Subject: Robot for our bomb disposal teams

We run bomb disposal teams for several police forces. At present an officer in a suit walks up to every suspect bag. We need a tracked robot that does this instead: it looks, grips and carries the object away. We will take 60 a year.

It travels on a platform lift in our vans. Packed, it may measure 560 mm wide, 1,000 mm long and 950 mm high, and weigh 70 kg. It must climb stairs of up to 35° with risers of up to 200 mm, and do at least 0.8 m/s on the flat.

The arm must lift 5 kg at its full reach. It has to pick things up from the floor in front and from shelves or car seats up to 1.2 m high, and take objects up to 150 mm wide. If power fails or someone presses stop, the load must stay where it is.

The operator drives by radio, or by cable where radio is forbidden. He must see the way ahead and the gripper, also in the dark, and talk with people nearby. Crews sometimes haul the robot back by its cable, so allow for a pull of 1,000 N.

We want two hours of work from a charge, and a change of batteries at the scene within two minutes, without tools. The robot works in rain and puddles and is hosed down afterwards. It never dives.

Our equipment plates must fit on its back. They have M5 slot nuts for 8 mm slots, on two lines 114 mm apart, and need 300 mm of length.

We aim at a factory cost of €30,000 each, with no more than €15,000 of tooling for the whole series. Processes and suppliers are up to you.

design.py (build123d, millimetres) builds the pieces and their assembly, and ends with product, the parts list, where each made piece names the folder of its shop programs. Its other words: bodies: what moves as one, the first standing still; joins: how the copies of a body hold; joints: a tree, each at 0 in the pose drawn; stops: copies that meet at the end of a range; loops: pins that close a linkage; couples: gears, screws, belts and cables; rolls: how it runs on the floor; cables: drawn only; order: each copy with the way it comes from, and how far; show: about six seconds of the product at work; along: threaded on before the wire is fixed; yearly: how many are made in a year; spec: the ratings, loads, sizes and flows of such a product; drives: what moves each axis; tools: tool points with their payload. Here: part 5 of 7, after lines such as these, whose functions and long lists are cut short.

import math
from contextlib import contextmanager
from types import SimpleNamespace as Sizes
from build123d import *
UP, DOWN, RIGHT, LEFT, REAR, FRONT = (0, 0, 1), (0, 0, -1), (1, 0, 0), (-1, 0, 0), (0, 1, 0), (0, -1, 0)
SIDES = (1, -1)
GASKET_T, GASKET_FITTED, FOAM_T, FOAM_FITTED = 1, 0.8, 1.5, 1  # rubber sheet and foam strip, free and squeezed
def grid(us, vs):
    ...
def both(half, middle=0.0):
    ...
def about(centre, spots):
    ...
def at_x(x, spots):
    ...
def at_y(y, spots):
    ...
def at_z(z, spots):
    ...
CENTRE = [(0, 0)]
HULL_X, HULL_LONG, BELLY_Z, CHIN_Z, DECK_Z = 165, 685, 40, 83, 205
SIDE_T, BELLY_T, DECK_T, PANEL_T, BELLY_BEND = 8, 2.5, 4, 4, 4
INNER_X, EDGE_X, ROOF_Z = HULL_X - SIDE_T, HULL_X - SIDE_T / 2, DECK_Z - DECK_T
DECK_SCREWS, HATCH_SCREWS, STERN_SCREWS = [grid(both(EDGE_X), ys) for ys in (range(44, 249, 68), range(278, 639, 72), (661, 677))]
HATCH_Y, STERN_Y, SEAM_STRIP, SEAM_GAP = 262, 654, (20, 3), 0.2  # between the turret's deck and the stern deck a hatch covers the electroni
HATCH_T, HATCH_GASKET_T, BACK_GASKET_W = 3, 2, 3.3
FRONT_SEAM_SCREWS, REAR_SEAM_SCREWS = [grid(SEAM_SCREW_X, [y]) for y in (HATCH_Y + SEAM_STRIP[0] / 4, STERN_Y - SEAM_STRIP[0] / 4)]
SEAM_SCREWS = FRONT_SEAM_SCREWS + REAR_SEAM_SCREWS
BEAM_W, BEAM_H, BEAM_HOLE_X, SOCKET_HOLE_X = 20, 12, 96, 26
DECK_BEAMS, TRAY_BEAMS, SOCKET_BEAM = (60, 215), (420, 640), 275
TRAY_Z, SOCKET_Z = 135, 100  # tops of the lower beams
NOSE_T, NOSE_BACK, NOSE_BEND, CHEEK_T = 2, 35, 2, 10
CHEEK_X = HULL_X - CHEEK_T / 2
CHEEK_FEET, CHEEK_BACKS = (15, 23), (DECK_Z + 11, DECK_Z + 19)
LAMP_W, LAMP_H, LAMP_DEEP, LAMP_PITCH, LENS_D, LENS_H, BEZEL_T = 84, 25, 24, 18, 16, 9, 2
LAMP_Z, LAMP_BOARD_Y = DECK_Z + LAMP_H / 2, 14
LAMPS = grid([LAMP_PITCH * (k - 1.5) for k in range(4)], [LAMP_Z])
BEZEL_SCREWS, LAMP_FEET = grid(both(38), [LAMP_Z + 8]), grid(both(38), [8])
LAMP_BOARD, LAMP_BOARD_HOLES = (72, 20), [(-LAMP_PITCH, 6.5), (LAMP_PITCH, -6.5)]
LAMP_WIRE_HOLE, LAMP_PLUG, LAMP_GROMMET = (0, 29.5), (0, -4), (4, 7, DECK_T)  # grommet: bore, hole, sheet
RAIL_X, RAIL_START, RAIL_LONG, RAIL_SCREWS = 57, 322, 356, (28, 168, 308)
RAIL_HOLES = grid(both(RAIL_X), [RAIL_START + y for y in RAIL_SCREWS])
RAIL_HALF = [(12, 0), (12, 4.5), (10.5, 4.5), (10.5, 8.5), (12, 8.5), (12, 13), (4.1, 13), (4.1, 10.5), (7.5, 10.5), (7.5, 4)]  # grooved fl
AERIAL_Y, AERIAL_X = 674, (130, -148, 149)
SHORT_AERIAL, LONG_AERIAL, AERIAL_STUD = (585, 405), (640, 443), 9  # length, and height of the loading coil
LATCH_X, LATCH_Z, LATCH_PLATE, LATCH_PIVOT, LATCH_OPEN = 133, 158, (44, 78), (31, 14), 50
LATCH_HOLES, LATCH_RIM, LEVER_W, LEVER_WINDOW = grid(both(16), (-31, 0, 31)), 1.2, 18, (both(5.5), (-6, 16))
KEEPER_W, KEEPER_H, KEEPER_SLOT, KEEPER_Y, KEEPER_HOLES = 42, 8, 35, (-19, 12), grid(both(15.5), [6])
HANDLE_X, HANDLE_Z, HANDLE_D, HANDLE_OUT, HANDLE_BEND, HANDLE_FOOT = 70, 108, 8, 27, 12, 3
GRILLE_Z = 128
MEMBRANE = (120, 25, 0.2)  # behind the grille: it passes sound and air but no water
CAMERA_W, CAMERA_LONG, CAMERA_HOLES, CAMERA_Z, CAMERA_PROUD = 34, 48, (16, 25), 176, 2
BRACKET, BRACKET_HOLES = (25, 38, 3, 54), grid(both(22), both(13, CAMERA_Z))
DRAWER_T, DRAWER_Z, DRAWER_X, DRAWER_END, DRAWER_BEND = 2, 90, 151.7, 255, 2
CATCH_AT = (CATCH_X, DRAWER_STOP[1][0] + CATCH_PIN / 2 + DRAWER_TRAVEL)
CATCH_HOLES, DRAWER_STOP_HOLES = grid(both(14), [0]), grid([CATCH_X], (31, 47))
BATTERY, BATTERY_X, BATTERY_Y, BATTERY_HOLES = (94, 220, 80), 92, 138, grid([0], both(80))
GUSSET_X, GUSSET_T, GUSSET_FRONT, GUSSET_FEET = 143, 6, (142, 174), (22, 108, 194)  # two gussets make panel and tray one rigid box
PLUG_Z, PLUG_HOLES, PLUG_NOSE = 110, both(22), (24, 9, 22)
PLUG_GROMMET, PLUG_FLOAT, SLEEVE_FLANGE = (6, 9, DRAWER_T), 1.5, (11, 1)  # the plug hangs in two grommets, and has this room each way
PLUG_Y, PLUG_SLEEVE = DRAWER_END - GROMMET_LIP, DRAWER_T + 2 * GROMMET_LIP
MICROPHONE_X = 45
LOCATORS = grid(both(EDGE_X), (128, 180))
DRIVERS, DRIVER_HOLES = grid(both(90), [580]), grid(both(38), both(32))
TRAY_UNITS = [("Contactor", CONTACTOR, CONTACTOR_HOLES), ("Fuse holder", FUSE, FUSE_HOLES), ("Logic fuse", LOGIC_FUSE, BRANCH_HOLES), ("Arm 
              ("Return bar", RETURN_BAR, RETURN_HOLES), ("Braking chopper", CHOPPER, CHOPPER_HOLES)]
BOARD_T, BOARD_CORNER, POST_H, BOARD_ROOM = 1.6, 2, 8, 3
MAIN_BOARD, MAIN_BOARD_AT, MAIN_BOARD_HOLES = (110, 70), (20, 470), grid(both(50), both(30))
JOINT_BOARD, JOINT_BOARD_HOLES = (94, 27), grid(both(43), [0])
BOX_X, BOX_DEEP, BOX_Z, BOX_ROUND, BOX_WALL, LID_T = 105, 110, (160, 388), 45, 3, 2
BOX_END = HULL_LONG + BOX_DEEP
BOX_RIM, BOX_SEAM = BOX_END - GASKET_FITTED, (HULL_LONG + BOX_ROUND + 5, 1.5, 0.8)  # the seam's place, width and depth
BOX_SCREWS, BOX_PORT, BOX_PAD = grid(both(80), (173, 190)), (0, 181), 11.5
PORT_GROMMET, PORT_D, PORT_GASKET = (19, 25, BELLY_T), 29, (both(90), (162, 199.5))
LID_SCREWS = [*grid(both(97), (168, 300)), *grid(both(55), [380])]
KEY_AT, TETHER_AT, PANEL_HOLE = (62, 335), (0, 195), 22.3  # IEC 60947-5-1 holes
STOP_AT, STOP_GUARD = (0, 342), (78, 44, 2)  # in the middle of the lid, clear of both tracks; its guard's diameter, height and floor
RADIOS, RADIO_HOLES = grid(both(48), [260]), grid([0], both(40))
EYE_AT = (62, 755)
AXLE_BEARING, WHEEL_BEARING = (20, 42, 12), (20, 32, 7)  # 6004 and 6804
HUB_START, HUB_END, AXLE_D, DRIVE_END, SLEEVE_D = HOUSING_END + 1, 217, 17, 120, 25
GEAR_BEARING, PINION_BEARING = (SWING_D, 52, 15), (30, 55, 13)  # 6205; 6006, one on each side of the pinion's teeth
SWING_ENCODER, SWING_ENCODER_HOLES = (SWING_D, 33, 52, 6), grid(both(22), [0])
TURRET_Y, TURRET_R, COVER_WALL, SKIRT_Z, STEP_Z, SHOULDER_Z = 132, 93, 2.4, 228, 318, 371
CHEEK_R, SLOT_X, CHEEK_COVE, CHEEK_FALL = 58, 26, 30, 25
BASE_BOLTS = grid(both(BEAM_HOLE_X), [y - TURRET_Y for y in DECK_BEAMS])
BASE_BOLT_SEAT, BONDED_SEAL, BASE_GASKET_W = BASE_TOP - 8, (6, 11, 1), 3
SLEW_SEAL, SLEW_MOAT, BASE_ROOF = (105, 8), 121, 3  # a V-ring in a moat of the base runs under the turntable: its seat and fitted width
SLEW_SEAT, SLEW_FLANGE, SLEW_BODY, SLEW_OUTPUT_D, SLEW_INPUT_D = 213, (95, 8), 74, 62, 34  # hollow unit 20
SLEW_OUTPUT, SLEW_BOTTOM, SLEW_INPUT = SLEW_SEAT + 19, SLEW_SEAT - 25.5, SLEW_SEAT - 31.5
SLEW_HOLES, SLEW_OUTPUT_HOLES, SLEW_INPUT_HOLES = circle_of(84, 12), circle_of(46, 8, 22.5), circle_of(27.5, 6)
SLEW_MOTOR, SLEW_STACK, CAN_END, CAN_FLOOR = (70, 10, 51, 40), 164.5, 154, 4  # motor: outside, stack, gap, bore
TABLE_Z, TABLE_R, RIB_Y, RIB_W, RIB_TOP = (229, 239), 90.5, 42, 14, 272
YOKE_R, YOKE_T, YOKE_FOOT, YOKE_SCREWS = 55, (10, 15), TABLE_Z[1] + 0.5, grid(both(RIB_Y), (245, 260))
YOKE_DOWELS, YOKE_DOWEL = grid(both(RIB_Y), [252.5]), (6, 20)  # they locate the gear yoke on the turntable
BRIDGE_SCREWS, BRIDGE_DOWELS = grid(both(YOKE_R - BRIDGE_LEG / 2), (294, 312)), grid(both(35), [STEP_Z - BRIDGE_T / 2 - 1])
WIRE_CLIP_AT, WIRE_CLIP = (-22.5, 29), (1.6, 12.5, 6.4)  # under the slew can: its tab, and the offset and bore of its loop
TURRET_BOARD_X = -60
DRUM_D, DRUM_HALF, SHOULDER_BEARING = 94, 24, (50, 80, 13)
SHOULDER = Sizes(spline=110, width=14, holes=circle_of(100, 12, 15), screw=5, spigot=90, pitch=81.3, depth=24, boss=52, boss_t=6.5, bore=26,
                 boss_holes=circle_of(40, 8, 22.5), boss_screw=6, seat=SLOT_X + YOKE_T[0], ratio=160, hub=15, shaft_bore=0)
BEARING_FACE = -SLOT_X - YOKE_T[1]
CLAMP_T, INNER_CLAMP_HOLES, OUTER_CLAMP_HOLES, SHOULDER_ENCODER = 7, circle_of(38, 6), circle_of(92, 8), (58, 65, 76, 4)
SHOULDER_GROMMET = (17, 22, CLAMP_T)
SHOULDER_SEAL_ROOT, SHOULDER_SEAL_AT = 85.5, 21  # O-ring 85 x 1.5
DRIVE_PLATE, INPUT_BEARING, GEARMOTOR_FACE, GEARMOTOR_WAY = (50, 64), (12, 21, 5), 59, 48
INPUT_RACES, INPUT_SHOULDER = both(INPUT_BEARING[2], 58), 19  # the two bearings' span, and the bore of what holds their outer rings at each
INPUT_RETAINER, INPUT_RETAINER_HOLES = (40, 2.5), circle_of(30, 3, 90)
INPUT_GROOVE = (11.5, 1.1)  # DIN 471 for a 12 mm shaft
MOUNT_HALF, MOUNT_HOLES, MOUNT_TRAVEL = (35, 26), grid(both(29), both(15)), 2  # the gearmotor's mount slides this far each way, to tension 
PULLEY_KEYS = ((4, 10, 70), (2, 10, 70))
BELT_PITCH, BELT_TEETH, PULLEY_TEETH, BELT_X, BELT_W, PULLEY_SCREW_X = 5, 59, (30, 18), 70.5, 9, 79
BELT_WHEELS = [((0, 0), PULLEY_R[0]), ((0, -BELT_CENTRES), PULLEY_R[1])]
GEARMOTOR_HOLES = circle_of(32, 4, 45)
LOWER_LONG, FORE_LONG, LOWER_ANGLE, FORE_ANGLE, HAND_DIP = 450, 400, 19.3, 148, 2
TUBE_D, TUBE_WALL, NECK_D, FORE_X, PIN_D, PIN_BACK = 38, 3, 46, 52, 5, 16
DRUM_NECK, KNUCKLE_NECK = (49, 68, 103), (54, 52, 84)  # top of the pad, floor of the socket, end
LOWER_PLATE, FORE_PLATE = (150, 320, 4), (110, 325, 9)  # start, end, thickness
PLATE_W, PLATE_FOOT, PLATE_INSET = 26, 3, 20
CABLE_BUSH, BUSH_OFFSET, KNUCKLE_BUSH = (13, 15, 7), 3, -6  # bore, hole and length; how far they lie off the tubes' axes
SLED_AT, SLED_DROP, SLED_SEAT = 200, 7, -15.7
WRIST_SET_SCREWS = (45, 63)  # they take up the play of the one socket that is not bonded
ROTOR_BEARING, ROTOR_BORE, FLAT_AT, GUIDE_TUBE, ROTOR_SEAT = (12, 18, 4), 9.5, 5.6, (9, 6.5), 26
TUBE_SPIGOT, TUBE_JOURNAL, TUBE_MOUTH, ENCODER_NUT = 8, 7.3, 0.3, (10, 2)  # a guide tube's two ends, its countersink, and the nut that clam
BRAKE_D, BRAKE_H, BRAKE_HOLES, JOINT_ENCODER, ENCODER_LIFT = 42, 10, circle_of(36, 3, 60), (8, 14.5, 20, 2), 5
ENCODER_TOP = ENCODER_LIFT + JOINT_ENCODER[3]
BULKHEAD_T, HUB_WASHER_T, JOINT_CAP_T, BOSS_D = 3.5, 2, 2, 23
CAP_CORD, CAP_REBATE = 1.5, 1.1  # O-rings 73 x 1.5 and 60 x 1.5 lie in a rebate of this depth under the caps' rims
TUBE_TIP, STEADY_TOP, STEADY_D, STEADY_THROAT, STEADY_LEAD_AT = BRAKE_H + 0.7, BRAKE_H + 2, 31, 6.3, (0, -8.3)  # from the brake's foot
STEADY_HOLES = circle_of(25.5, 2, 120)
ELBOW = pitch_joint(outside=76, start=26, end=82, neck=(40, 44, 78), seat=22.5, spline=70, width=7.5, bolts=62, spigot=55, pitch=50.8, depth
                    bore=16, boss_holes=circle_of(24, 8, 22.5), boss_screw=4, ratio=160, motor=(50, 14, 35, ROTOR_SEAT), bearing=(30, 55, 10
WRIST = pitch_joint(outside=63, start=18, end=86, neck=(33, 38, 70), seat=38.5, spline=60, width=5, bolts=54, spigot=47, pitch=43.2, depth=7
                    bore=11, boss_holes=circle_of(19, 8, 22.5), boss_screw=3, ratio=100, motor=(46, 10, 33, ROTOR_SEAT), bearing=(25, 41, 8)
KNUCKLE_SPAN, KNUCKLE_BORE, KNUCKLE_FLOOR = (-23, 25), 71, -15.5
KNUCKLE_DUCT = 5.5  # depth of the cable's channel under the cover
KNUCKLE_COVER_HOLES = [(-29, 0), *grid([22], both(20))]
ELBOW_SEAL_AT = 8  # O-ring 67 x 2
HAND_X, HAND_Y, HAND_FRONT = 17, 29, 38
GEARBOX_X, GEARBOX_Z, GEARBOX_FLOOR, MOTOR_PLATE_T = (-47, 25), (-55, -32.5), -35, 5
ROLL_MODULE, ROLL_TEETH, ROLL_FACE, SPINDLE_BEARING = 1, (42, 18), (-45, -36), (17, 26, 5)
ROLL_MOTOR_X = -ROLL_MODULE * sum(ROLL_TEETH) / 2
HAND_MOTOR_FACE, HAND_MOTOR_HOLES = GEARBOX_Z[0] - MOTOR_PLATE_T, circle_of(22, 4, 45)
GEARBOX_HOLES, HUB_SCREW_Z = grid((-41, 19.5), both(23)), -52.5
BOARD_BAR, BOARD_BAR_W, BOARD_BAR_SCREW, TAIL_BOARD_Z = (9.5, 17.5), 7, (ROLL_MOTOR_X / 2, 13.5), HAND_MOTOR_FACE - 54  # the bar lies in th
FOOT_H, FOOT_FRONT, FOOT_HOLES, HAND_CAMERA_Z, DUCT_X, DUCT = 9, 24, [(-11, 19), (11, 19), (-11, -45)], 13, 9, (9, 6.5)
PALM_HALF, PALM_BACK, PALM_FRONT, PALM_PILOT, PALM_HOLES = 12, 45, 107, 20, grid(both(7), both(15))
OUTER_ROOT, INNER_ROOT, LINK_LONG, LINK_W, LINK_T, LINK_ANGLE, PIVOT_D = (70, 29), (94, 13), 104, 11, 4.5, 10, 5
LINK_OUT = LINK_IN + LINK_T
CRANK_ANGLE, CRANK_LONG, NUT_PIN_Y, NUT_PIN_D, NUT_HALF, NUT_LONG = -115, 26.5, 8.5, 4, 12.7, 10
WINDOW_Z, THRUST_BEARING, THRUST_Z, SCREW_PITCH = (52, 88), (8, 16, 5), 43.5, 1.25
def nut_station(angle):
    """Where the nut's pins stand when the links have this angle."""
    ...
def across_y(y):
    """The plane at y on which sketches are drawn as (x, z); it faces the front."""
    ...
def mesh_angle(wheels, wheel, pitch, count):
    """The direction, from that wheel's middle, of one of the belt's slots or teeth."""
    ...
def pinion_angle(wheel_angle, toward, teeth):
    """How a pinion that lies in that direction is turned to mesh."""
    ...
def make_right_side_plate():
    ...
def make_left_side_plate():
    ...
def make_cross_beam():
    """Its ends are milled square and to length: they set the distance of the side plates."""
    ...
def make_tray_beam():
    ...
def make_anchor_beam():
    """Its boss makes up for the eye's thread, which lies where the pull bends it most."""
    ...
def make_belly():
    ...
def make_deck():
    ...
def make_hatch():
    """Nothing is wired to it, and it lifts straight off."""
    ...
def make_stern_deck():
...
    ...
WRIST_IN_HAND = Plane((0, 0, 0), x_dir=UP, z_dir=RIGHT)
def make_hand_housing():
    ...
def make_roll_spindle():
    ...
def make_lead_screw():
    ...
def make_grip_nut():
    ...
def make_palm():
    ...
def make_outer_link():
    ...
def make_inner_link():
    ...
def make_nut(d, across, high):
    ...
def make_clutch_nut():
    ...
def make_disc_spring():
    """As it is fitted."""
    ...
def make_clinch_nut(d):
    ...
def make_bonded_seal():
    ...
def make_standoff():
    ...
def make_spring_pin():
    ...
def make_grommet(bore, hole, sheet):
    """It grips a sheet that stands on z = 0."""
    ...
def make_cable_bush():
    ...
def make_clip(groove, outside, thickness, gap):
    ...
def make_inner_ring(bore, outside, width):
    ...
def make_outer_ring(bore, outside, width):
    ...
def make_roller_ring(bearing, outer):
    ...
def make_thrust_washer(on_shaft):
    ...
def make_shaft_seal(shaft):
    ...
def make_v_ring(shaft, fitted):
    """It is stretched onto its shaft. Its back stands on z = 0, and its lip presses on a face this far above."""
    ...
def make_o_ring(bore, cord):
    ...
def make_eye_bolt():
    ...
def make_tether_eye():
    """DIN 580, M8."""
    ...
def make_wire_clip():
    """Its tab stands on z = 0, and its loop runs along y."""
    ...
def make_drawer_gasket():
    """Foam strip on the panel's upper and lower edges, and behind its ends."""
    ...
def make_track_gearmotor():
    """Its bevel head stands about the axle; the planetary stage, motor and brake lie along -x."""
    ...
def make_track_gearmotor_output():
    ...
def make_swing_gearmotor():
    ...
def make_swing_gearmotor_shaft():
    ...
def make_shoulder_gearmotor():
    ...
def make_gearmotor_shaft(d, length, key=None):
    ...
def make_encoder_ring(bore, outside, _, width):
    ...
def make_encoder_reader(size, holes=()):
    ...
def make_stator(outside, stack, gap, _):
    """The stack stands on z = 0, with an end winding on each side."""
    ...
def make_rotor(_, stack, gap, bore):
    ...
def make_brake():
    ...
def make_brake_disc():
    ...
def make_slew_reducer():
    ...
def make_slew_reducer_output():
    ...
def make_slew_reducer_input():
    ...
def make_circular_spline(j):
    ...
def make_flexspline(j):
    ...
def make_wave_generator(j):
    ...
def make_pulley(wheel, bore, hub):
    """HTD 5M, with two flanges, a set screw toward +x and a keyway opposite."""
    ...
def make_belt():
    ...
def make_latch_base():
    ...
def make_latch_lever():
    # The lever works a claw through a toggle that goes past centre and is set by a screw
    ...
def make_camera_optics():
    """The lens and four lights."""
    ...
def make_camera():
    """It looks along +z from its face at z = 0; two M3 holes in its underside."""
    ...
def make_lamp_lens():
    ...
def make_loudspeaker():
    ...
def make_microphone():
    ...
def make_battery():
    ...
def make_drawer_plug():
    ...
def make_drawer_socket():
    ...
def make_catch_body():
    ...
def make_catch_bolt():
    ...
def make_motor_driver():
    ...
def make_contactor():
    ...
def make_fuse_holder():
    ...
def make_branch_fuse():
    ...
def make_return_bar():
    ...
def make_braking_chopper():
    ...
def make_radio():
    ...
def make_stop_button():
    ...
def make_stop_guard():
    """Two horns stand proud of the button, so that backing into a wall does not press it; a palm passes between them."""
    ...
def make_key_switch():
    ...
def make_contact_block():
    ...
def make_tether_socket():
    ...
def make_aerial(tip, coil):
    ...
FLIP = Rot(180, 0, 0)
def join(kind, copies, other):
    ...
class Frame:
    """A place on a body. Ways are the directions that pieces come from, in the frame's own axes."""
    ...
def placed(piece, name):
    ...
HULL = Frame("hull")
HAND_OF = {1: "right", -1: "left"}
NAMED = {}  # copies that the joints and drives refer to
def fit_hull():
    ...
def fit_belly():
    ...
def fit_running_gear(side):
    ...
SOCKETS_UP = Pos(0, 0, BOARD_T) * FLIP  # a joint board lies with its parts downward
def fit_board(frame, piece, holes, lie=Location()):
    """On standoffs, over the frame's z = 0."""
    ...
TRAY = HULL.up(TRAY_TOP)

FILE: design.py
def fit_electronics():
    socket = HULL.at(Pos(0, SOCKET_BEAM, SOCKET_Z))
    socket.fit("Drawer socket", UP, 120)
    socket.screws("Cap screw M4x12", at_z(4, grid(both(SOCKET_HOLE_X), [0])), UP)
    with HULL.group("electronics", UP):
        HULL.fit("Electronics tray")
        for driver in DRIVERS:
            TRAY.at(Pos(*driver)).fit("Motor driver", UP)
            TRAY.screws("Button screw M3x6", at_z(3, about(driver, DRIVER_HOLES)), UP)
        for piece, spot, holes in TRAY_UNITS:
            TRAY.at(Pos(*spot)).fit(piece, UP)
            TRAY.screws("Button screw M4x8", at_z(4, about(spot, holes)), UP)
        fit_board(TRAY.at(Pos(*MAIN_BOARD_AT)), "Main board", MAIN_BOARD_HOLES)
    TRAY.screws("Button screw M6x12", at_z(0, grid(both(BEAM_HOLE_X), TRAY_BEAMS)), UP)


def fit_seam_strip(frame, name, deck):
    """On the hull, flange sealant closes the gaps at its ends."""
    with frame.group(f"{name} seam strip", DOWN):
        frame.fit_all("Clinch nut M3", at_z(ROOF_Z - SEAM_STRIP[1], FRONT_SEAM_SCREWS), DOWN, press=frame.fit("Seam strip", glue=deck))


def fit_decks():
    HULL.put([HULL.at(Pos(x, 0)).copy("Deck gasket") for x in both(EDGE_X)], UP)
    with HULL.group("deck", UP):
        fit_seam_strip(HULL, "front", HULL.fit("Deck"))
        HULL.at(Pos(*LAMP_WIRE_HOLE, ROOF_Z)).fit("Lamp grommet", DOWN, 20, snap="Deck-1")
        HULL.put([HULL.at(Pos(x, 0)).copy("Nose cheek") for x in both(CHEEK_X)], UP)
        with HULL.group("lamp", UP):
            HULL.fit("Lamp housing")
            HULL.fit_all("Lamp lens", at_y(BEZEL_T + LENS_H, LAMPS), FRONT)
            HULL.fit("Lamp bezel", FRONT)
            HULL.screws("Button screw M2.5x6", at_y(0, BEZEL_SCREWS), FRONT)
            board = HULL.at(across_y(LAMP_BOARD_Y + BOARD_T)).at(Pos(0, LAMP_Z))
            board.fit("Lamp board", DOWN)
            board.screws("Button screw M2.5x6", at_z(0, LAMP_BOARD_HOLES), DOWN)
        HULL.screws("Sunk screw M3x8", at_z(ROOF_Z, grid(both(CHEEK_X), CHEEK_FEET) + LAMP_FEET), DOWN)
        HULL.put([HULL.at(Pos(x, 0)).copy("Latch keeper") for x in both(LATCH_X)], UP)
        HULL.screws("Sunk screw M4x12", at_z(DECK_Z + KEEPER_H, [spot for x in both(LATCH_X) for spot in about((x, 0), KEEPER_HOLES)]), UP)
        HULL.fit("Nose", UP)
        HULL.screws("Button screw M3x6", at_y(NOSE_BACK + NOSE_T, grid(both(CHEEK_X), CHEEK_BACKS)), REAR)
    HULL.put([HULL.at(Pos(x, 0)).copy("Stern gasket") for x in both(EDGE_X)], UP)
    with HULL.group("stern deck", UP):
        stern = HULL.fit("Stern deck")
        fit_seam_strip(HULL.at(Pos(0, HATCH_Y + STERN_Y)).turn(180), "rear", stern)
        HULL.fit("Back gasket", DOWN, glue=stern)
        HULL.fit_all("Short aerial", at_z(DECK_Z, grid(AERIAL_X[:2], [AERIAL_Y])), UP)
        HULL.fit_all("Long aerial", at_z(DECK_Z, grid(AERIAL_X[2:], [AERIAL_Y])), UP)
        HULL.fit_all("Thin nut M8", at_z(ROOF_Z, grid(AERIAL_X, [AERIAL_Y])), DOWN)
    HULL.screws("Button screw M4x12", at_z(DECK_Z, DECK_SCREWS + STERN_SCREWS), UP)


def fit_hatch():
    """It closes the hull last, when the leads of the rear box, the turret and the arm are plugged in."""
    HULL.fit("Hatch gasket", UP)
    with HULL.group("hatch", None, path=[[0, 0, 30], [0, -15, 0], [360, 0, 0]]):  # from the side, under the folded arm
        HULL.fit_all("Clinch nut M4", at_z(DECK_Z - HATCH_T, RAIL_HOLES), DOWN, press=HULL.fit("Hatch"))
        HULL.put([HULL.at(Pos(x, RAIL_START, DECK_Z)).copy("Payload rail") for x in both(RAIL_X)], UP)
        HULL.screws("Button screw M4x10", at_z(DECK_Z + RAIL_HALF[-1][1], RAIL_HOLES), UP)
    HULL.screws("Sunk screw M3x10", at_z(DECK_Z, SEAM_SCREWS), UP, 30)  # over the rails
    HULL.screws("Button screw M4x12", at_z(DECK_Z, HATCH_SCREWS), UP)


def fit_rear_box():
    with HULL.group("rear box", REAR):
        box = HULL.fit("Rear box")
        HULL.fit_all("Insert M4x8", at_y(BOX_RIM, LID_SCREWS), REAR, press=box)
        HULL.fit_all("Insert M6x12", at_z(BOX_Z[1], [EYE_AT]), UP, press=box)
        HULL.at(Pos(*EYE_AT, BOX_Z[1])).fit("Eye bolt", UP)
        HULL.fit("Box plate", FRONT, glue=box)
        HULL.fit("Port gasket", FRONT)
    HULL.screws("Button screw M4x16", at_y(HULL_LONG + BOX_PAD, BOX_SCREWS), REAR)
    HULL.fit("Lid gasket", REAR)
    inside, outside = HULL.at(across_y(BOX_END)), BOX_END + LID_T
    with HULL.group("box lid", REAR):
        HULL.fit("Box lid")
        inside.put([inside.at(Pos(*radio)).copy("Radio") for radio in RADIOS], UP)
        HULL.screws("Button screw M4x8", at_y(outside, [spot for radio in RADIOS for spot in about(radio, RADIO_HOLES)]), REAR)
        HULL.at(Plane((STOP_AT[0], outside, STOP_AT[1]), x_dir=RIGHT, z_dir=REAR)).fit("Stop guard", UP)
        for piece, spot, lift, behind in (("Stop button", STOP_AT, STOP_GUARD[2], "Stop contacts"), ("Key switch", KEY_AT, 0, "Contact block"), ("Tether socket", TETHER_AT, 0, "Panel nut")):
            HULL.fit_all(piece, at_y(outside + lift, [spot]), REAR)
            inside.at(Pos(*spot)).fit(behind, UP, 30)
    HULL.screws("Button screw M4x8", at_y(outside, LID_SCREWS), REAR)


DRAWER = Frame("drawer")
CATCH = DRAWER.at(Pos(*CATCH_AT, DRAWER_Z))


def latch_frame(side):
    return DRAWER.at(Plane.XZ).at(Pos(side * LATCH_X, LATCH_Z))


def fit_camera(frame, way):
    return frame.unit("Camera", {"Camera optics": frame}, way)


def fit_drawer():
    with DRAWER.group("drawer", FRONT, 300):
        front = DRAWER.fit("Drawer front")
        DRAWER.fit("Drawer gasket", REAR, glue=front)
        membrane, behind = DRAWER.fit("Grille membrane", REAR, glue=front), PANEL_T + MEMBRANE[2]
        DRAWER.at(Plane((0, behind, GRILLE_Z), x_dir=RIGHT, z_dir=REAR)).fit("Loudspeaker", UP, glue=membrane)
        DRAWER.fit_all("Microphone", at_y(behind, [(MICROPHONE_X, GRILLE_Z)]), REAR, glue=membrane)
        with DRAWER.group("front camera", REAR):
            camera, _ = fit_camera(DRAWER.at(across_y(-CAMERA_PROUD)).at(Pos(0, CAMERA_Z)), None)
            DRAWER.fit("Camera bracket", DOWN)
            DRAWER.screws("Button screw M3x8", at_z(CAMERA_Z - CAMERA_W / 2 - BRACKET[2], grid([0], [y - CAMERA_PROUD for y in CAMERA_HOLES])), DOWN)
            DRAWER.fit("Camera gasket", FRONT, glue=camera)
        DRAWER.screws("Button screw M3x8", at_y(0, BRACKET_HOLES), FRONT)
        DRAWER.fit_all("Locating pin", at_y(PANEL_T, LOCATORS), REAR)
        DRAWER.screws("Button screw M3x10", at_y(0, LOCATORS), FRONT)
        DRAWER.fit("Drawer tray", REAR)
        DRAWER.put([DRAWER.at(Pos(x, 0)).copy("Drawer gusset") for x in both(GUSSET_X)], UP, 130)
        DRAWER.screws("Sunk screw M3x10", at_y(0, grid(both(GUSSET_X), GUSSET_FRONT)), FRONT)
        DRAWER.screws("Button screw M3x8", at_z(DRAWER_Z - DRAWER_T, grid(both(GUSSET_X), GUSSET_FEET)), DOWN)
        DRAWER.fit_all("Handle foot", at_y(0, grid(both(HANDLE_X), [HANDLE_Z])), FRONT)
        DRAWER.at(Pos(0, -HANDLE_FOOT, HANDLE_Z)).fit("Handle", FRONT)
        DRAWER.screws("Cap screw M5x16", at_y(PANEL_T + DRAWER_T, grid(both(HANDLE_X), [HANDLE_Z])), REAR)
        DRAWER.fit_all("Plug grommet", at_y(DRAWER_END, grid(PLUG_HOLES, [PLUG_Z])), REAR, 20, snap="Drawer tray-1")
        DRAWER.fit_all("Plug sleeve", at_y(PLUG_Y, grid(PLUG_HOLES, [PLUG_Z])), REAR, 20)
        DRAWER.at(Plane((0, PLUG_Y, PLUG_Z), x_dir=RIGHT, z_dir=REAR)).fit("Drawer plug", DOWN, 40)
        DRAWER.screws("Button screw M4x12", at_y(PLUG_Y + PLUG_SLEEVE + SLEEVE_FLANGE[1], grid(PLUG_HOLES, [PLUG_Z])), REAR)
        NAMED["catch"] = CATCH.unit("Catch body", {"Catch bolt": CATCH.on("drawer catch")}, UP)
        CATCH.screws("Button screw M4x8", at_z(-DRAWER_T, CATCH_HOLES), DOWN)
        for side in SIDES:
            battery = DRAWER.at(Pos(side * BATTERY_X, BATTERY_Y, DRAWER_Z))
            battery.fit("Battery", UP, 150)
            battery.screws("Button screw M5x10", at_z(-DRAWER_T, BATTERY_HOLES), DOWN)
    for side in SIDES:
        latch = latch_frame(side)
        NAMED[side, "latch"] = latch.unit("Latch base", {"Latch lever": latch.on(f"{HAND_OF[side]} latch")}, FRONT, 20)
        latch.screws("Button screw M4x6", at_z(2, LATCH_HOLES), UP)


# The arm's frames: x runs along each link
SLEW = HULL.at(Pos(0, TURRET_Y))
TURRET = SLEW.on("turret")
SHOULDER_AXIS = TURRET.at(Plane((0, 0, SHOULDER_Z), x_dir=REAR, z_dir=RIGHT))
LOWER_ARM = SHOULDER_AXIS.on("lower arm").turn(LOWER_ANGLE)
KNUCKLE = LOWER_ARM.at(Pos(LOWER_LONG, 0)).turn(180)
FOREARM = LOWER_ARM.on("forearm").at(Pos(LOWER_LONG, 0)).turn(FORE_ANGLE - LOWER_ANGLE)
WRIST_HOUSING = FOREARM.at(Pos(FORE_LONG, 0)).turn(180)
HAND = Frame("hand", Pos(*WRIST_HOUSING.point(0, 0, 0)) * Rot(90 + HAND_DIP, 0, 0))
PALM, GRIP_SCREW = HAND.on("palm"), HAND.on("grip screw")
ROLL_PINION = HAND.on("roll pinion").at(Pos(ROLL_MOTOR_X, 0)).turn(pinion_angle(0, 180, ROLL_TEETH))
SHOULDER_INPUT = SHOULDER_AXIS.on("shoulder input").turn(mesh_angle(BELT_WHEELS, 0, BELT_PITCH, BELT_TEETH))
SHOULDER_MOTOR = SHOULDER_AXIS.at(Pos(*BELT_WHEELS[1][0]))
MOTOR_PULLEY = SHOULDER_MOTOR.on("shoulder motor").turn(mesh_angle(BELT_WHEELS, 1, BELT_PITCH, BELT_TEETH))
TURRET_BOARD = TURRET.at(Pos(TURRET_BOARD_X, 0, TABLE_Z[1])).turn(90)
SLED = FOREARM.at(Pos(SLED_AT, 0, FORE_X))
NUT_Z = nut_station(LINK_ANGLE)


def fit_brake(face, rotor_body):
    face.unit("Brake", {"Brake disc": face.on(rotor_body)}, UP, 40)
    face.screws("Cap screw M2.5x14", at_z(BRAKE_H, BRAKE_HOLES), UP)


def fit_joint_encoder(face, tube_body):
    face.up(ENCODER_LIFT).unit("Joint encoder reader", {"Joint encoder ring": face.up(ENCODER_LIFT).on(tube_body)}, UP, 40)
    face.up(ENCODER_TOP).on(tube_body).fit("Encoder nut", UP, 20)
    face.fit("Tube steady", UP, 40)
    face.screws("Button screw M2.5x6", at_z(STEADY_TOP, STEADY_HOLES), UP)


def fit_slew_drive():
    rotor, brake_face = SLEW.on("slew rotor"), SLEW.up(CAN_END).at(FLIP)
    base = SLEW.fit("Turret base")
    SLEW.fit("Base gasket", DOWN, glue=base)
    SLEW.up(TABLE_Z[0] - SLEW_SEAL[1]).fit("Slew seal", UP, press=base)
    SLEW.unit("Slew reducer", {"Slew reducer output": TURRET, "Slew reducer input": rotor}, UP)
    with SLEW.group("slew rotor", DOWN):
        rotor.up(SLEW_STACK).fit("Slew rotor", DOWN, glue=rotor.fit("Slew rotor hub"))
    rotor.screws("Cap screw M3x16", at_z(SLEW_INPUT - 12, SLEW_INPUT_HOLES), DOWN)
    with SLEW.group("slew can", DOWN):
        SLEW.up(SLEW_STACK).fit("Slew stator", UP, glue=SLEW.fit("Slew can"))
    SLEW.screws("Cap screw M3x25", at_z(SLEW_SEAT + SLEW_FLANGE[1], SLEW_HOLES), UP)
    fit_brake(brake_face, rotor.body)
    with TURRET.group("turntable", UP, 130):
        brake_face.on("turret").fit("Slew guide tube", UP, 40, glue=TURRET.fit("Turntable"))
    TURRET.screws("Cap screw M4x12", at_z(TABLE_Z[1], SLEW_OUTPUT_HOLES), UP)
    fit_joint_encoder(brake_face, "turret")
    clip = SLEW.at(Pos(*WIRE_CLIP_AT, CAN_END)).at(FLIP)
    clip.fit("Standoff M3x8", UP, 15)
    clip.up(POST_H).fit("Wire clip", UP, 15)
    clip.screws("Button screw M3x6", at_z(POST_H + WIRE_CLIP[0], CENTRE), UP)


def fit_yoke(piece, side):
    yoke = TURRET.fit(piece, RIGHT if side > 0 else None)
    TURRET.at(Pos(side * (SLOT_X + COVER_WALL / 2), 0)).fit("Yoke gasket", UP, 130, glue=yoke)
    return yoke


def fit_shoulder():
    axis, drum = SHOULDER_AXIS, LOWER_ARM
    dowels = lambda side, spots, holder: TURRET.fit_all("Dowel 6x20", at_x(side * (SLOT_X - YOKE_DOWEL[1] / 2), spots), (side, 0, 0), press=holder)
    dowels(1, YOKE_DOWELS, "Turntable-1")
    with TURRET.group("gear yoke", RIGHT):
        bridge = TURRET.fit("Yoke bridge")
        for side in SIDES:
            dowels(side, BRIDGE_DOWELS, bridge)
            TURRET.turn(90 - 90 * side).fit("Bridge gasket", REAR, 20, glue=bridge)
        yoke = fit_yoke("Gear yoke", 1)
        TURRET.screws("Cap screw M5x20", at_x(SHOULDER.seat, BRIDGE_SCREWS), RIGHT)
    TURRET.screws("Cap screw M5x20", at_x(SHOULDER.seat, YOKE_SCREWS), RIGHT)
    with axis.group("shoulder", DOWN):
        drum.fit("Shoulder drum")
        with axis.group("bearing yoke", DOWN):
            fit_yoke("Bearing yoke", -1)
            axis.bearing("Shoulder bearing", BEARING_FACE, drum.body, DOWN)
            clamp = axis.fit("Outer clamp", DOWN)
            axis.screws("Cap screw M4x16", at_z(BEARING_FACE - CLAMP_T, OUTER_CLAMP_HOLES), DOWN)
        hub = drum.fit("Inner clamp", DOWN)
        drum.screws("Cap screw M4x16", at_z(BEARING_FACE - CLAMP_T, INNER_CLAMP_HOLES), DOWN)
        face = axis.up(BEARING_FACE - CLAMP_T)
        face.on(drum.body).fit("Shoulder grommet", DOWN, 20, snap=hub)
        reader, magnet = face.unit("Shoulder encoder reader", {"Shoulder encoder ring": face.on(drum.body)}, DOWN)
        join("glue", reader, clamp)
        join("glue", magnet, hub)
    TURRET.screws("Cap screw M5x25", at_x(BEARING_FACE, BRIDGE_SCREWS + YOKE_SCREWS), LEFT)
    fit_board(TURRET_BOARD, "Joint board", JOINT_BOARD_HOLES, SOCKETS_UP)
    with axis.group("shoulder seal", UP):
        axis.fit("Seal ring", glue=yoke)
        axis.put([axis.up(SHOULDER_SEAL_AT).copy("Shoulder seal")], in_place="opened")
    drum.fit("Shoulder flexspline", UP)
    drum.screws("Cap screw M6x16", at_z(SHOULDER.seat - SHOULDER.depth + SHOULDER.boss_t, SHOULDER.boss_holes), UP)
    axis.fit("Shoulder circular spline", UP)
    with axis.group("shoulder drive", UP, 200):
        plate = axis.fit("Drive plate")
        rings = [axis.bearing("Bearing 6801", INPUT_RACES[0] + k * INPUT_BEARING[2], SHOULDER_INPUT.body, DOWN) for k in (1, 0)]
        axis.fit("Input retainer", DOWN)
        axis.screws("Sunk screw M3x8", at_z(INPUT_RACES[0] - INPUT_RETAINER[1], INPUT_RETAINER_HOLES), DOWN)
        shaft = SHOULDER_INPUT.fit("Shoulder input shaft", DOWN)
        SHOULDER_INPUT.up(INPUT_RACES[1] + 0.05).fit("Input circlip", UP, 25)
        for outer, inner in rings:
            join("press", outer, plate)
            join("press", inner, shaft)
        SHOULDER_INPUT.fit("Shoulder wave generator", DOWN, press=shaft)
        SHOULDER_INPUT.turn(180).key(PULLEY_KEYS[0], INPUT_BEARING[0])
    axis.screws("Cap screw M5x30", at_z(DRIVE_PLATE[1] - 6, SHOULDER.holes), UP)
    with axis.group("shoulder motor", UP, 170):
        SHOULDER_MOTOR.fit("Shoulder motor mount")
        SHOULDER_MOTOR.up(GEARMOTOR_FACE).unit("Shoulder gearmotor", {"Shoulder gearmotor shaft": MOTOR_PULLEY.up(GEARMOTOR_FACE)}, DOWN)
        SHOULDER_MOTOR.screws("Sunk screw M4x12", at_z(DRIVE_PLATE[1], GEARMOTOR_HOLES), UP)
        MOTOR_PULLEY.turn(180).key(PULLEY_KEYS[1], 8)
    SHOULDER_MOTOR.washed_screws(4, 12, DRIVE_PLATE[1], MOUNT_HOLES)
    with axis.group("belt", UP):  # the flanged pulleys slide on together in their belt, which the mount then draws tight
        axis.put([SHOULDER_INPUT.copy("Large pulley"), MOTOR_PULLEY.copy("Small pulley")])
        axis.put([axis.up(BELT_X).copy("Toothed belt")], in_place="wound")
    for frame, flat_at in ((SHOULDER_INPUT, FLAT_AT), (MOTOR_PULLEY, 3.5)):
        frame.screws("Set screw M3x4", [(flat_at + 4, 0, PULLEY_SCREW_X)], RIGHT)


def fit_pitch_joint(name, j, link, housing, owner):
    """Builds the drive onto the link's boss; the housing is on the forearm."""
    rotor, lower = housing.on(f"{name.lower()} rotor"), name.lower()
    with housing.group(f"{lower} bearing", UP):
        housing.fit(f"{name} sleeve")
        housing.bearing(f"{name} bearing", j.race, link.body, DOWN)
        housing.fit(f"{name} retainer", DOWN)
        housing.screws("Sunk screw M3x10", at_z(j.race - j.retainer, j.retainer_holes), DOWN)
        if j is ELBOW:
            housing.put([housing.up(ELBOW_SEAL_AT).copy("Elbow seal")], in_place="opened")
    link.fit(f"{name} hub washer", UP)
    link.fit(f"{name} flexspline", UP)
    link.screws(f"Cap screw M{j.boss_screw}x{16 if j is ELBOW else 10}", at_z(j.cup + j.boss_t, j.boss_holes), UP)
    housing.fit(f"{name} circular spline", UP)
    with housing.group(f"{lower} motor", UP):
        case = housing.fit(f"{name} housing")
        housing.fit_all("Cable bush", [(j.neck[1], 0, FORE_X + BUSH_OFFSET)], RIGHT, 50, press=case)
        housing.up(j.stack).fit(f"{name} stator", UP, glue=case)
        rings = [housing.bearing("Bearing 6701", j.front_bearing, rotor.body, UP)]
        with housing.group(f"{lower} rotor", UP):
            shaft = rotor.fit(f"{name} rotor shaft")
            rotor.up(j.stack).fit(f"{name} rotor", UP, glue=shaft)
        rings.append(housing.bearing("Bearing 6701", j.rear_bearing, rotor.body, UP))
        bulkhead = housing.fit(f"{name} bulkhead", UP)
        for (outer, inner), holder in zip(rings, (case, bulkhead)):
            join("press", outer, holder)
            join("press", inner, shaft)
        rotor.fit(f"{name} wave generator", DOWN, press=shaft)
    housing.screws(f"Cap screw M3x{45 if j is ELBOW else 40}", at_z(j.brake, j.holes), UP)
    fit_brake(housing.up(j.brake), rotor.body)
    link.up(j.brake).fit(f"{name} guide tube", UP, glue=owner)
    fit_joint_encoder(housing.up(j.brake), link.body)
    with housing.group(f"{lower} cap", UP):
        housing.fit(f"{name} cap")
        housing.up(j.end + CAP_REBATE / 2).fit(f"{name} cap seal", DOWN, 20)
    housing.screws("Sunk screw M3x8", at_z(j.end + JOINT_CAP_T + 0.5, j.cap_holes), UP)
    return case


def link_frame(side, root, body):
    """x runs along the link, y outward."""
    jaw = PALM.at(Plane((0, 0, 0), x_dir=UP, z_dir=(-side, 0, 0)))
    return jaw.on(body).at(Pos(*root)).turn(LINK_ANGLE)


JAWS = {1: "upper", -1: "lower"}


def finger_frame(side):
    return link_frame(side, INNER_ROOT, f"{JAWS[side]} finger").at(Pos(LINK_LONG, 0)).turn(-LINK_ANGLE)


def fit_gripper():
    nut = PALM.on("grip nut").up(NUT_Z)
    PALM.fit("Palm")
    block = nut.fit("Grip nut", RIGHT)
    PALM.up(THRUST_Z).unit("Thrust bearing housing washer", {"Thrust bearing shaft washer": GRIP_SCREW.up(THRUST_Z)}, DOWN)
    GRIP_SCREW.fit("Lead screw", DOWN)
    PALM.fit("Roll spindle", DOWN)
    PALM.screws("Sunk screw M4x12", at_z(HAND_FRONT + 1, PALM_HOLES), DOWN)
    for side in SIDES:
        finger = finger_frame(side)
        links = [link_frame(side, root, f"{JAWS[side]} {kind} link") for kind, root in (("inner", INNER_ROOT), ("outer", OUTER_ROOT))]
        links[0].fit("Inner link", REAR)
        NAMED[side, "crank"] = links[1].fit("Outer link", REAR)
        with finger.group(f"{JAWS[side]} finger", RIGHT):
            finger.fit("Finger pad", FRONT, glue=finger.fit("Finger"))
        for frame in [frame for link in links for frame in (link, link.at(Pos(LINK_LONG, 0)))]:
            pin = frame if side < 0 else frame.at(FLIP)
            pin.fit("Pivot pin", UP, 45)
            pin.up(-LINK_OUT - 0.83).fit("E-clip", REAR, 8)
    nut.fit_all("Grooved pin", at_x(-17.5, grid(both(NUT_PIN_Y), [0])), RIGHT, press=block)

def fit_hand():
    housing = HAND.fit("Hand housing")
    wrist = fit_pitch_joint("Wrist", WRIST, HAND.at(WRIST_IN_HAND), WRIST_HOUSING, housing)
    rings = [HAND.bearing("Bearing 6803", z, "palm", way) for z, way in ((HAND_FRONT - SPINDLE_BEARING[2], UP), (GEARBOX_FLOOR, DOWN))]
    stub, _ = HAND.at(Pos(ROLL_MOTOR_X, 0)).bearing("Bearing 6801", GEARBOX_FLOOR, ROLL_PINION.body, DOWN)
    join("press", stub, housing)
    with HAND.group("gripper", UP, 120):
        fit_gripper()
    for outer, inner in rings:
        join("press", outer, housing)
        join("press", inner, "Roll spindle-1")
    gear = PALM.fit("Roll gear", DOWN)
    PALM.up(ROLL_FACE[0] - 1.05).fit("Circlip", DOWN, 20)
    reader, magnet = HAND.unit("Roll encoder reader", {"Roll encoder ring": PALM}, DOWN)
    join("glue", magnet, gear)
    with HAND.group("hand motors", DOWN, 120):
        join("glue", reader, HAND.fit("Motor plate"))
        HAND.fit("Board bar", DOWN)
        HAND.screws("Sunk screw M3x10", at_z(GEARBOX_Z[0], [BOARD_BAR_SCREW]), UP)
        for case, output, piece in ((HAND.at(Pos(ROLL_MOTOR_X, 0)), ROLL_PINION, "Roll pinion"), (HAND, GRIP_SCREW, "Grip drive shaft")):
            name = piece.split()[0]
            case.up(HAND_MOTOR_FACE).unit(f"{name} gearmotor", {f"{name} gearmotor shaft": output.up(HAND_MOTOR_FACE)}, DOWN)
            case.screws("Button screw M3x10", at_z(GEARBOX_Z[0], HAND_MOTOR_HOLES), UP)
            output.fit(piece, UP)
        GRIP_SCREW.screws("Set screw M4x4", [(6.5, 0, HUB_SCREW_Z)], RIGHT)
    HAND_BOARD.at(SOCKETS_UP).fit("Joint board", DOWN, 40)
    HAND_BOARD.screws("Button screw M3x6", at_z(BOARD_T, JOINT_BOARD_HOLES), UP)
    with HAND.group("hand camera", REAR):
        HAND.fit("Camera foot")
        fit_camera(HAND.at(Pos(0, HAND_Y + FOOT_H + CAMERA_W / 2, HAND_CAMERA_Z)), REAR)
        HAND.screws("Cap screw M3x10", at_y(HAND_Y + 4, grid([0], [HAND_CAMERA_Z - z for z in CAMERA_HOLES])), FRONT)
    HAND.screws("Cap screw M3x10", at_y(HAND_Y + FOOT_H - 3.3, FOOT_HOLES), REAR)
    with HAND.group("tail cover", DOWN, 120):
        HAND.up(-FOAM_FITTED).fit("Tail gasket", UP, glue=HAND.fit("Tail cover"))
    HAND.screws("Cap screw M3x16", at_z(HAND_MOTOR_FACE - 3, GEARBOX_HOLES), DOWN)
    return wrist


HAND_BOARD = HAND.at(Plane((BOARD_BAR_SCREW[0], BOARD_BAR[1], TAIL_BOARD_Z), x_dir=UP, z_dir=REAR))


def fit_tube_plate(frame, name, plate):
    frame.fit(f"{name} plate", UP)
    frame.screws(f"Sunk screw M3x{10 if plate[2] < 6 else 16}", at_z(TUBE_D / 2 + PLATE_FOOT + plate[2], plate_holes(plate)), UP)


def pin_tube(frame, station, tube, socket, bonded=True):
    if bonded:
        join("glue", tube, socket)
    join("press", frame.fit_all("Spring pin", [(station, 0, -22.5)], UP, 60, press=socket), tube)


def fit_arm():
    """Non-setting flange sealant goes under the knuckle cover, the motor plate and the camera's foot, into the wrist's socket, and into the spring pins."""
    forearm = FOREARM.up(FORE_X)
    with LOWER_ARM.group("lower arm", RIGHT):
        lower = LOWER_ARM.fit("Lower arm tube")
        fit_tube_plate(LOWER_ARM, "Lower arm", LOWER_PLATE)
        with LOWER_ARM.group("elbow", RIGHT):
            knuckle = KNUCKLE.fit("Elbow knuckle")
            KNUCKLE.fit_all("Cable bush", [(KNUCKLE_NECK[1], 0, KNUCKLE_BUSH)], RIGHT, 50, press=knuckle)
            KNUCKLE.fit_all("Cable bush", at_z(KNUCKLE_SPAN[0] + KNUCKLE_DUCT, CENTRE), DOWN, press=knuckle)
            elbow = fit_pitch_joint("Elbow", ELBOW, KNUCKLE, FOREARM, knuckle)
            KNUCKLE.fit("Knuckle cover", DOWN)
            KNUCKLE.screws("Button screw M3x6", at_z(KNUCKLE_SPAN[0] - JOINT_CAP_T, KNUCKLE_COVER_HOLES), DOWN)
        pin_tube(LOWER_ARM, LOWER_PINS[1], lower, knuckle)
    pin_tube(LOWER_ARM, LOWER_PINS[0], lower, "Shoulder drum-1")
    with TURRET.group("right turret cover", RIGHT):
        cover = TURRET.fit("Right turret cover")
        TURRET.put([TURRET.copy(f"{end} cover gasket", glue=cover) for end in ("Front", "Rear")], LEFT)
    TURRET.fit("Left turret cover", LEFT)
    for side in SIDES:
        for point, way in cover_screws(side, TURRET_R):
            TURRET.screws("Button screw M3x8", [point], way)
    with forearm.group("forearm", RIGHT):
        fore = forearm.fit("Forearm tube")
        with SLED.group("board sled", RIGHT, 220):
            sled = SLED.fit("Board sled")
            SLED.fit_all("Insert M3x5", [(0, 0, SLED_SEAT)], DOWN, press=sled)
            SLED.fit_all("Insert M3x5", at_z(-SLED_DROP, JOINT_BOARD_HOLES), UP, press=sled)
            SLED.up(-SLED_DROP).at(SOCKETS_UP).fit("Joint board", DOWN)
            SLED.screws("Button screw M3x6", at_z(BOARD_T - SLED_DROP, JOINT_BOARD_HOLES), UP)
        SLED.screws("Sunk screw M3x8", [(0, 0, -TUBE_D / 2)], DOWN)
    pin_tube(forearm, FORE_PINS[0], fore, elbow)
    with forearm.group("hand", RIGHT):
        wrist = fit_hand()
    pin_tube(forearm, FORE_PINS[1], fore, wrist, bonded=False)
    WRIST_HOUSING.screws("Set screw M3x3", at_y(-TUBE_D / 2 - 3, grid(WRIST_SET_SCREWS, [FORE_X])), FRONT)
    with forearm.group("window cover", UP):  # after the leads of both joints are plugged in through the window
        forearm.fit("Window gasket", DOWN, glue=forearm.fit("Window cover"))
    fit_tube_plate(forearm, "Forearm", FORE_PLATE)


def fit_robot():
    fit_hull()
    fit_electronics()
    fit_decks()
    fit_drawer()
    fit_belly()
    fit_rear_box()
    with SLEW.group("turret", UP):
        fit_slew_drive()
        fit_shoulder()
    SLEW.fit_all("Bonded seal", at_z(BASE_BOLT_SEAT, BASE_BOLTS), UP, 15)
    SLEW.screws("Cap screw M6x30", at_z(BASE_BOLT_SEAT + BONDED_SEAL[2], BASE_BOLTS), UP)
    fit_arm()
    fit_hatch()
    for side in SIDES:
        fit_running_gear(side)


fit_robot()

if __name__ == "__main__":
    assembly = Compound(children=[
        *placed(make_right_side_plate(), "Right side plate"),  # Right side plate
        *placed(make_track_gearmotor(), "Track gearmotor"),  # Track gearmotor
        *placed(make_track_gearmotor_output(), "Track gearmotor output"),  # Track gearmotor output
        *placed(make_drive_axle(), "Drive axle"),  # Drive axle
        *placed(make_outer_ring(*AXLE_BEARING), "Bearing 6004 outer ring"),  # Bearing 6004 outer ring
        *placed(make_inner_ring(*AXLE_BEARING), "Bearing 6004 inner ring"),  # Bearing 6004 inner ring
        *placed(make_bearing_housing(), "Bearing housing"),  # Bearing housing
        *placed(make_floating_housing(), "Floating housing"),  # Floating housing
        *placed(make_shaft_seal(SLEEVE_D), "Axle seal"),  # Axle seal
        *placed(make_front_axle(), "Front axle"),  # Front axle
        *placed(make_drawer_guide(), "Drawer guide"),  # Drawer guide
        *placed(make_gear_case(), "Gear case"),  # Gear case
        *placed(make_gear_case_lid(), "Gear case lid"),  # Gear case lid
        *placed(make_swing_gearmotor(), "Swing gearmotor"),  # Swing gearmotor
        *placed(make_swing_gearmotor_shaft(), "Swing gearmotor shaft"),  # Swing gearmotor shaft
        *placed(make_outer_ring(*PINION_BEARING), "Bearing 6006 outer ring"),  # Bearing 6006 outer ring
        *placed(make_inner_ring(*PINION_BEARING), "Bearing 6006 inner ring"),  # Bearing 6006 inner ring
        *placed(make_outer_ring(*GEAR_BEARING), "Bearing 6205 outer ring"),  # Bearing 6205 outer ring
        *placed(make_inner_ring(*GEAR_BEARING), "Bearing 6205 inner ring"),  # Bearing 6205 inner ring
        *placed(make_swing_pinion(), "Swing pinion"),  # Swing pinion
        *placed(make_swing_gear(), "Swing gear"),  # Swing gear
        *placed(make_clutch_cone(), "Clutch cone"),  # Clutch cone
        *placed(make_disc_spring(), "Disc spring"),  # Disc spring
        *placed(make_clutch_nut(), "Clutch nut"),  # Clutch nut
        *placed(make_cross_beam(), "Cross beam"),  # Cross beam
        *placed(make_tray_beam(), "Tray beam"),  # Tray beam
        *placed(make_anchor_beam(), "Anchor beam"),  # Anchor beam
        *placed(make_left_side_plate(), "Left side plate"),  # Left side plate
        *placed(make_encoder_reader(SWING_ENCODER, SWING_ENCODER_HOLES), "Swing encoder reader"),  # Swing encoder reader
        *placed(make_encoder_ring(*SWING_ENCODER), "Swing encoder ring"),  # Swing encoder ring
        *placed(make_swing_shaft(), "Swing shaft"),  # Swing shaft
        *placed(make_spacer(), "Spacer"),  # Spacer
        *placed(make_seal_sleeve(), "Seal sleeve"),  # Seal sleeve
        *placed(make_belly(), "Belly"),  # Belly
        *placed(make_belly_gasket(), "Belly gasket"),  # Belly gasket
        *placed(make_grommet(*PORT_GROMMET), "Port grommet"),  # Port grommet
        *placed(make_clinch_nut(3), "Clinch nut M3"),  # Clinch nut M3
        *placed(make_clinch_nut(4), "Clinch nut M4"),  # Clinch nut M4
        *placed(make_drawer_stop(), "Drawer stop"),  # Drawer stop
        *placed(make_tether_eye(), "Tether eye"),  # Tether eye
        *placed(make_drawer_socket(), "Drawer socket"),  # Drawer socket
        *placed(make_electronics_tray(), "Electronics tray"),  # Electronics tray
        *placed(make_motor_driver(), "Motor driver"),  # Motor driver
        *placed(make_contactor(), "Contactor"),  # Contactor
        *placed(make_fuse_holder(), "Fuse holder"),  # Fuse holder
        *placed(make_branch_fuse(), "Logic fuse"),  # Logic fuse
        *placed(make_branch_fuse(), "Arm fuse"),  # Arm fuse
        *placed(make_return_bar(), "Return bar"),  # Return bar
        *placed(make_braking_chopper(), "Braking chopper"),  # Braking chopper
        *placed(make_standoff(), "Standoff M3x8"),  # Standoff M3x8
        *placed(make_main_board(), "Main board"),  # Main board
        *placed(make_deck(), "Deck"),  # Deck
        *placed(make_deck_gasket(), "Deck gasket"),  # Deck gasket
        *placed(make_stern_deck(), "Stern deck"),  # Stern deck
        *placed(make_stern_gasket(), "Stern gasket"),  # Stern gasket
        *placed(make_back_gasket(), "Back gasket"),  # Back gasket
        *placed(make_seam_strip(), "Seam strip"),  # Seam strip
        *placed(make_grommet(*LAMP_GROMMET), "Lamp grommet"),  # Lamp grommet
        *placed(make_nose_cheek(), "Nose cheek"),  # Nose cheek
        *placed(make_lamp_housing(), "Lamp housing"),  # Lamp housing
        *placed(make_lamp_lens(), "Lamp lens"),  # Lamp lens
        *placed(make_lamp_bezel(), "Lamp bezel"),  # Lamp bezel
        *placed(make_lamp_board(), "Lamp board"),  # Lamp board
        *placed(make_latch_keeper(), "Latch keeper"),  # Latch keeper
        *placed(make_nose(), "Nose"),  # Nose
        *placed(make_hatch(), "Hatch"),  # Hatch
        *placed(make_hatch_gasket(), "Hatch gasket"),  # Hatch gasket
        *placed(make_payload_rail(), "Payload rail"),  # Payload rail
        *placed(make_aerial(*SHORT_AERIAL), "Short aerial"),  # Short aerial
        *placed(make_aerial(*LONG_AERIAL), "Long aerial"),  # Long aerial
        *placed(make_nut(8, 13, 4), "Thin nut M8"),  # Thin nut M8
        *placed(make_rear_box(), "Rear box"),  # Rear box
        *placed(make_eye_bolt(), "Eye bolt"),  # Eye bolt
        *placed(make_box_plate(), "Box plate"),  # Box plate
        *placed(make_port_gasket(), "Port gasket"),  # Port gasket
        *placed(make_box_lid(), "Box lid"),  # Box lid
        *placed(make_lid_gasket(), "Lid gasket"),  # Lid gasket
        *placed(make_radio(), "Radio"),  # Radio
        *placed(make_stop_button(), "Stop button"),  # Stop button
        *placed(make_stop_guard(), "Stop guard"),  # Stop guard
        *placed(make_contact_block(), "Stop contacts"),  # Stop contacts
        *placed(make_contact_block(), "Contact block"),  # Contact block
        *placed(make_key_switch(), "Key switch"),  # Key switch
        *placed(make_tether_socket(), "Tether socket"),  # Tether socket
        *placed(make_nut(22, 26, 4), "Panel nut"),  # Panel nut
        *placed(make_drawer_front(), "Drawer front"),  # Drawer front
        *placed(make_drawer_gasket(), "Drawer gasket"),  # Drawer gasket
        *placed(make_grille_membrane(), "Grille membrane"),  # Grille membrane
        *placed(make_loudspeaker(), "Loudspeaker"),  # Loudspeaker
        *placed(make_microphone(), "Microphone"),  # Microphone
        *placed(make_camera(), "Camera"),  # Camera
        *placed(make_camera_optics(), "Camera optics"),  # Camera optics
        *placed(make_camera_bracket(), "Camera bracket"),  # Camera bracket
        *placed(make_camera_gasket(), "Camera gasket"),  # Camera gasket
        *placed(make_locating_pin(), "Locating pin"),  # Locating pin
        *placed(make_drawer_tray(), "Drawer tray"),  # Drawer tray
        *placed(make_drawer_gusset(), "Drawer gusset"),  # Drawer gusset
        *placed(make_handle_foot(), "Handle foot"),  # Handle foot
        *placed(make_handle(), "Handle"),  # Handle
        *placed(make_drawer_plug(), "Drawer plug"),  # Drawer plug
        *placed(make_grommet(*PLUG_GROMMET), "Plug grommet"),  # Plug grommet
        *placed(make_plug_sleeve(), "Plug sleeve"),  # Plug sleeve
        *placed(make_catch_body(), "Catch body"),  # Catch body
        *placed(make_catch_bolt(), "Catch bolt"),  # Catch bolt
        *placed(make_battery(), "Battery"),  # Battery
        *placed(make_latch_base(), "Latch base"),  # Latch base
        *placed(make_latch_lever(), "Latch lever"),  # Latch lever
        *placed(make_turret_base(), "Turret base"),  # Turret base
        *placed(make_base_gasket(), "Base gasket"),  # Base gasket
        *placed(make_v_ring(*SLEW_SEAL), "Slew seal"),  # Slew seal
        *placed(make_bonded_seal(), "Bonded seal"),  # Bonded seal
        *placed(make_slew_reducer(), "Slew reducer"),  # Slew reducer
        *placed(make_slew_reducer_output(), "Slew reducer output"),  # Slew reducer output
        *placed(make_slew_reducer_input(), "Slew reducer input"),  # Slew reducer input
        *placed(make_slew_rotor_hub(), "Slew rotor hub"),  # Slew rotor hub
        *placed(make_rotor(*SLEW_MOTOR), "Slew rotor"),  # Slew rotor
        *placed(make_slew_can(), "Slew can"),  # Slew can
        *placed(make_stator(*SLEW_MOTOR), "Slew stator"),  # Slew stator
        *placed(make_brake(), "Brake"),  # Brake
        *placed(make_brake_disc(), "Brake disc"),  # Brake disc
        *placed(make_turntable(), "Turntable"),  # Turntable
        *placed(make_slew_guide_tube(), "Slew guide tube"),  # Slew guide tube
        *placed(make_encoder_reader(JOINT_ENCODER), "Joint encoder reader"),  # Joint encoder reader
        *placed(make_encoder_ring(*JOINT_ENCODER), "Joint encoder ring"),  # Joint encoder ring
        *placed(make_tube_steady(), "Tube steady"),  # Tube steady
        *placed(make_nut(JOINT_ENCODER[0], *ENCODER_NUT), "Encoder nut"),  # Encoder nut
        *placed(make_wire_clip(), "Wire clip"),  # Wire clip
        *placed(make_yoke_bridge(), "Yoke bridge"),  # Yoke bridge
        *placed(make_bridge_gasket(), "Bridge gasket"),  # Bridge gasket
        *placed(make_yoke_gasket(), "Yoke gasket"),  # Yoke gasket
        *placed(make_shoulder_drum(), "Shoulder drum"),  # Shoulder drum
        *placed(make_bearing_yoke(), "Bearing yoke"),  # Bearing yoke
        *placed(make_roller_ring(SHOULDER_BEARING, True), "Shoulder bearing outer ring"),  # Shoulder bearing outer ring
        *placed(make_roller_ring(SHOULDER_BEARING, False), "Shoulder bearing inner ring"),  # Shoulder bearing inner ring
        *placed(make_outer_clamp(), "Outer clamp"),  # Outer clamp
        *placed(make_inner_clamp(), "Inner clamp"),  # Inner clamp
        *placed(make_grommet(*SHOULDER_GROMMET), "Shoulder grommet"),  # Shoulder grommet
        *placed(make_encoder_reader(SHOULDER_ENCODER), "Shoulder encoder reader"),  # Shoulder encoder reader
        *placed(make_encoder_ring(*SHOULDER_ENCODER), "Shoulder encoder ring"),  # Shoulder encoder ring
        *placed(make_joint_board(), "Joint board"),  # Joint board
        *placed(make_gear_yoke(), "Gear yoke"),  # Gear yoke
        *placed(make_seal_ring(), "Seal ring"),  # Seal ring
        *placed(make_o_ring(85, 1.5), "Shoulder seal"),  # Shoulder seal
        *placed(make_flexspline(SHOULDER), "Shoulder flexspline"),  # Shoulder flexspline
        *placed(make_circular_spline(SHOULDER), "Shoulder circular spline"),  # Shoulder circular spline
        *placed(make_drive_plate(), "Drive plate"),  # Drive plate
        *placed(make_outer_ring(*INPUT_BEARING), "Bearing 6801 outer ring"),  # Bearing 6801 outer ring
        *placed(make_inner_ring(*INPUT_BEARING), "Bearing 6801 inner ring"),  # Bearing 6801 inner ring
        *placed(make_shoulder_input_shaft(), "Shoulder input shaft"),  # Shoulder input shaft
        *placed(make_input_retainer(), "Input retainer"),  # Input retainer
        *placed(make_clip(INPUT_GROOVE[0], 15.1, 1, 2.5), "Input circlip"),  # Input circlip
        *placed(make_wave_generator(SHOULDER), "Shoulder wave generator"),  # Shoulder wave generator
        *placed(make_motor_mount(), "Shoulder motor mount"),  # Shoulder motor mount
        *placed(make_shoulder_gearmotor(), "Shoulder gearmotor"),  # Shoulder gearmotor
        *placed(make_gearmotor_shaft(8, 23, PULLEY_KEYS[1]), "Shoulder gearmotor shaft"),  # Shoulder gearmotor shaft
        *placed(make_pulley(0, INPUT_BEARING[0], 24), "Large pulley"),  # Large pulley
        *placed(make_pulley(1, 8, 18), "Small pulley"),  # Small pulley
        *placed(make_belt(), "Toothed belt"),  # Toothed belt
        *placed(make_lower_arm_tube(), "Lower arm tube"),  # Lower arm tube
        *placed(make_lower_arm_plate(), "Lower arm plate"),  # Lower arm plate
        *placed(make_elbow_knuckle(), "Elbow knuckle"),  # Elbow knuckle
        *placed(make_cable_bush(), "Cable bush"),  # Cable bush
        *placed(make_elbow_sleeve(), "Elbow sleeve"),  # Elbow sleeve
        *placed(make_roller_ring(ELBOW.bearing, True), "Elbow bearing outer ring"),  # Elbow bearing outer ring
        *placed(make_roller_ring(ELBOW.bearing, False), "Elbow bearing inner ring"),  # Elbow bearing inner ring
        *placed(make_elbow_retainer(), "Elbow retainer"),  # Elbow retainer
        *placed(make_o_ring(67, 2), "Elbow seal"),  # Elbow seal
        *placed(make_elbow_hub_washer(), "Elbow hub washer"),  # Elbow hub washer
        *placed(make_flexspline(ELBOW), "Elbow flexspline"),  # Elbow flexspline
        *placed(make_circular_spline(ELBOW), "Elbow circular spline"),  # Elbow circular spline
        *placed(make_elbow_housing(), "Elbow housing"),  # Elbow housing
        *placed(make_stator(*ELBOW.motor), "Elbow stator"),  # Elbow stator
        *placed(make_outer_ring(*ROTOR_BEARING), "Bearing 6701 outer ring"),  # Bearing 6701 outer ring
        *placed(make_inner_ring(*ROTOR_BEARING), "Bearing 6701 inner ring"),  # Bearing 6701 inner ring
        *placed(make_elbow_rotor_shaft(), "Elbow rotor shaft"),  # Elbow rotor shaft
        *placed(make_rotor(*ELBOW.motor), "Elbow rotor"),  # Elbow rotor
        *placed(make_elbow_bulkhead(), "Elbow bulkhead"),  # Elbow bulkhead
        *placed(make_wave_generator(ELBOW), "Elbow wave generator"),  # Elbow wave generator
        *placed(make_elbow_guide_tube(), "Elbow guide tube"),  # Elbow guide tube
        *placed(make_elbow_cap(), "Elbow cap"),  # Elbow cap
        *placed(make_cap_seal(ELBOW), "Elbow cap seal"),  # Elbow cap seal
        *placed(make_knuckle_cover(), "Knuckle cover"),  # Knuckle cover
        *placed(make_spring_pin(), "Spring pin"),  # Spring pin
        *placed(make_right_turret_cover(), "Right turret cover"),  # Right turret cover
        *placed(make_left_turret_cover(), "Left turret cover"),  # Left turret cover
        *placed(make_cover_gasket(0), "Front cover gasket"),  # Front cover gasket
        *placed(make_cover_gasket(1), "Rear cover gasket"),  # Rear cover gasket
        *placed(make_forearm_tube(), "Forearm tube"),  # Forearm tube
        *placed(make_forearm_plate(), "Forearm plate"),  # Forearm plate
        *placed(make_window_cover(), "Window cover"),  # Window cover
        *placed(make_window_gasket(), "Window gasket"),  # Window gasket
        *placed(make_board_sled(), "Board sled"),  # Board sled
        *placed(make_hand_housing(), "Hand housing"),  # Hand housing
        *placed(make_wrist_sleeve(), "Wrist sleeve"),  # Wrist sleeve
        *placed(make_roller_ring(WRIST.bearing, True), "Wrist bearing outer ring"),  # Wrist bearing outer ring
        *placed(make_roller_ring(WRIST.bearing, False), "Wrist bearing inner ring"),  # Wrist bearing inner ring
        *placed(make_wrist_retainer(), "Wrist retainer"),  # Wrist retainer
        *placed(make_wrist_hub_washer(), "Wrist hub washer"),  # Wrist hub washer
        *placed(make_flexspline(WRIST), "Wrist flexspline"),  # Wrist flexspline
        *placed(make_circular_spline(WRIST), "Wrist circular spline"),  # Wrist circular spline
        *placed(make_wrist_housing(), "Wrist housing"),  # Wrist housing
        *placed(make_stator(*WRIST.motor), "Wrist stator"),  # Wrist stator
        *placed(make_wrist_rotor_shaft(), "Wrist rotor shaft"),  # Wrist rotor shaft
        *placed(make_rotor(*WRIST.motor), "Wrist rotor"),  # Wrist rotor
        *placed(make_wrist_bulkhead(), "Wrist bulkhead"),  # Wrist bulkhead
        *placed(make_wave_generator(WRIST), "Wrist wave generator"),  # Wrist wave generator
        *placed(make_wrist_guide_tube(), "Wrist guide tube"),  # Wrist guide tube
        *placed(make_wrist_cap(), "Wrist cap"),  # Wrist cap
        *placed(make_cap_seal(WRIST), "Wrist cap seal"),  # Wrist cap seal
        *placed(make_outer_ring(*SPINDLE_BEARING), "Bearing 6803 outer ring"),  # Bearing 6803 outer ring
        *placed(make_inner_ring(*SPINDLE_BEARING), "Bearing 6803 inner ring"),  # Bearing 6803 inner ring
        *placed(make_palm(), "Palm"),  # Palm
        *placed(make_grip_nut(), "Grip nut"),  # Grip nut
        *placed(make_thrust_washer(False), "Thrust bearing housing washer"),  # Thrust bearing housing washer
        *placed(make_thrust_washer(True), "Thrust bearing shaft washer"),  # Thrust bearing shaft washer
        *placed(make_lead_screw(), "Lead screw"),  # Lead screw
        *placed(make_roll_spindle(), "Roll spindle"),  # Roll spindle
        *placed(make_inner_link(), "Inner link"),  # Inner link
        *placed(make_outer_link(), "Outer link"),  # Outer link
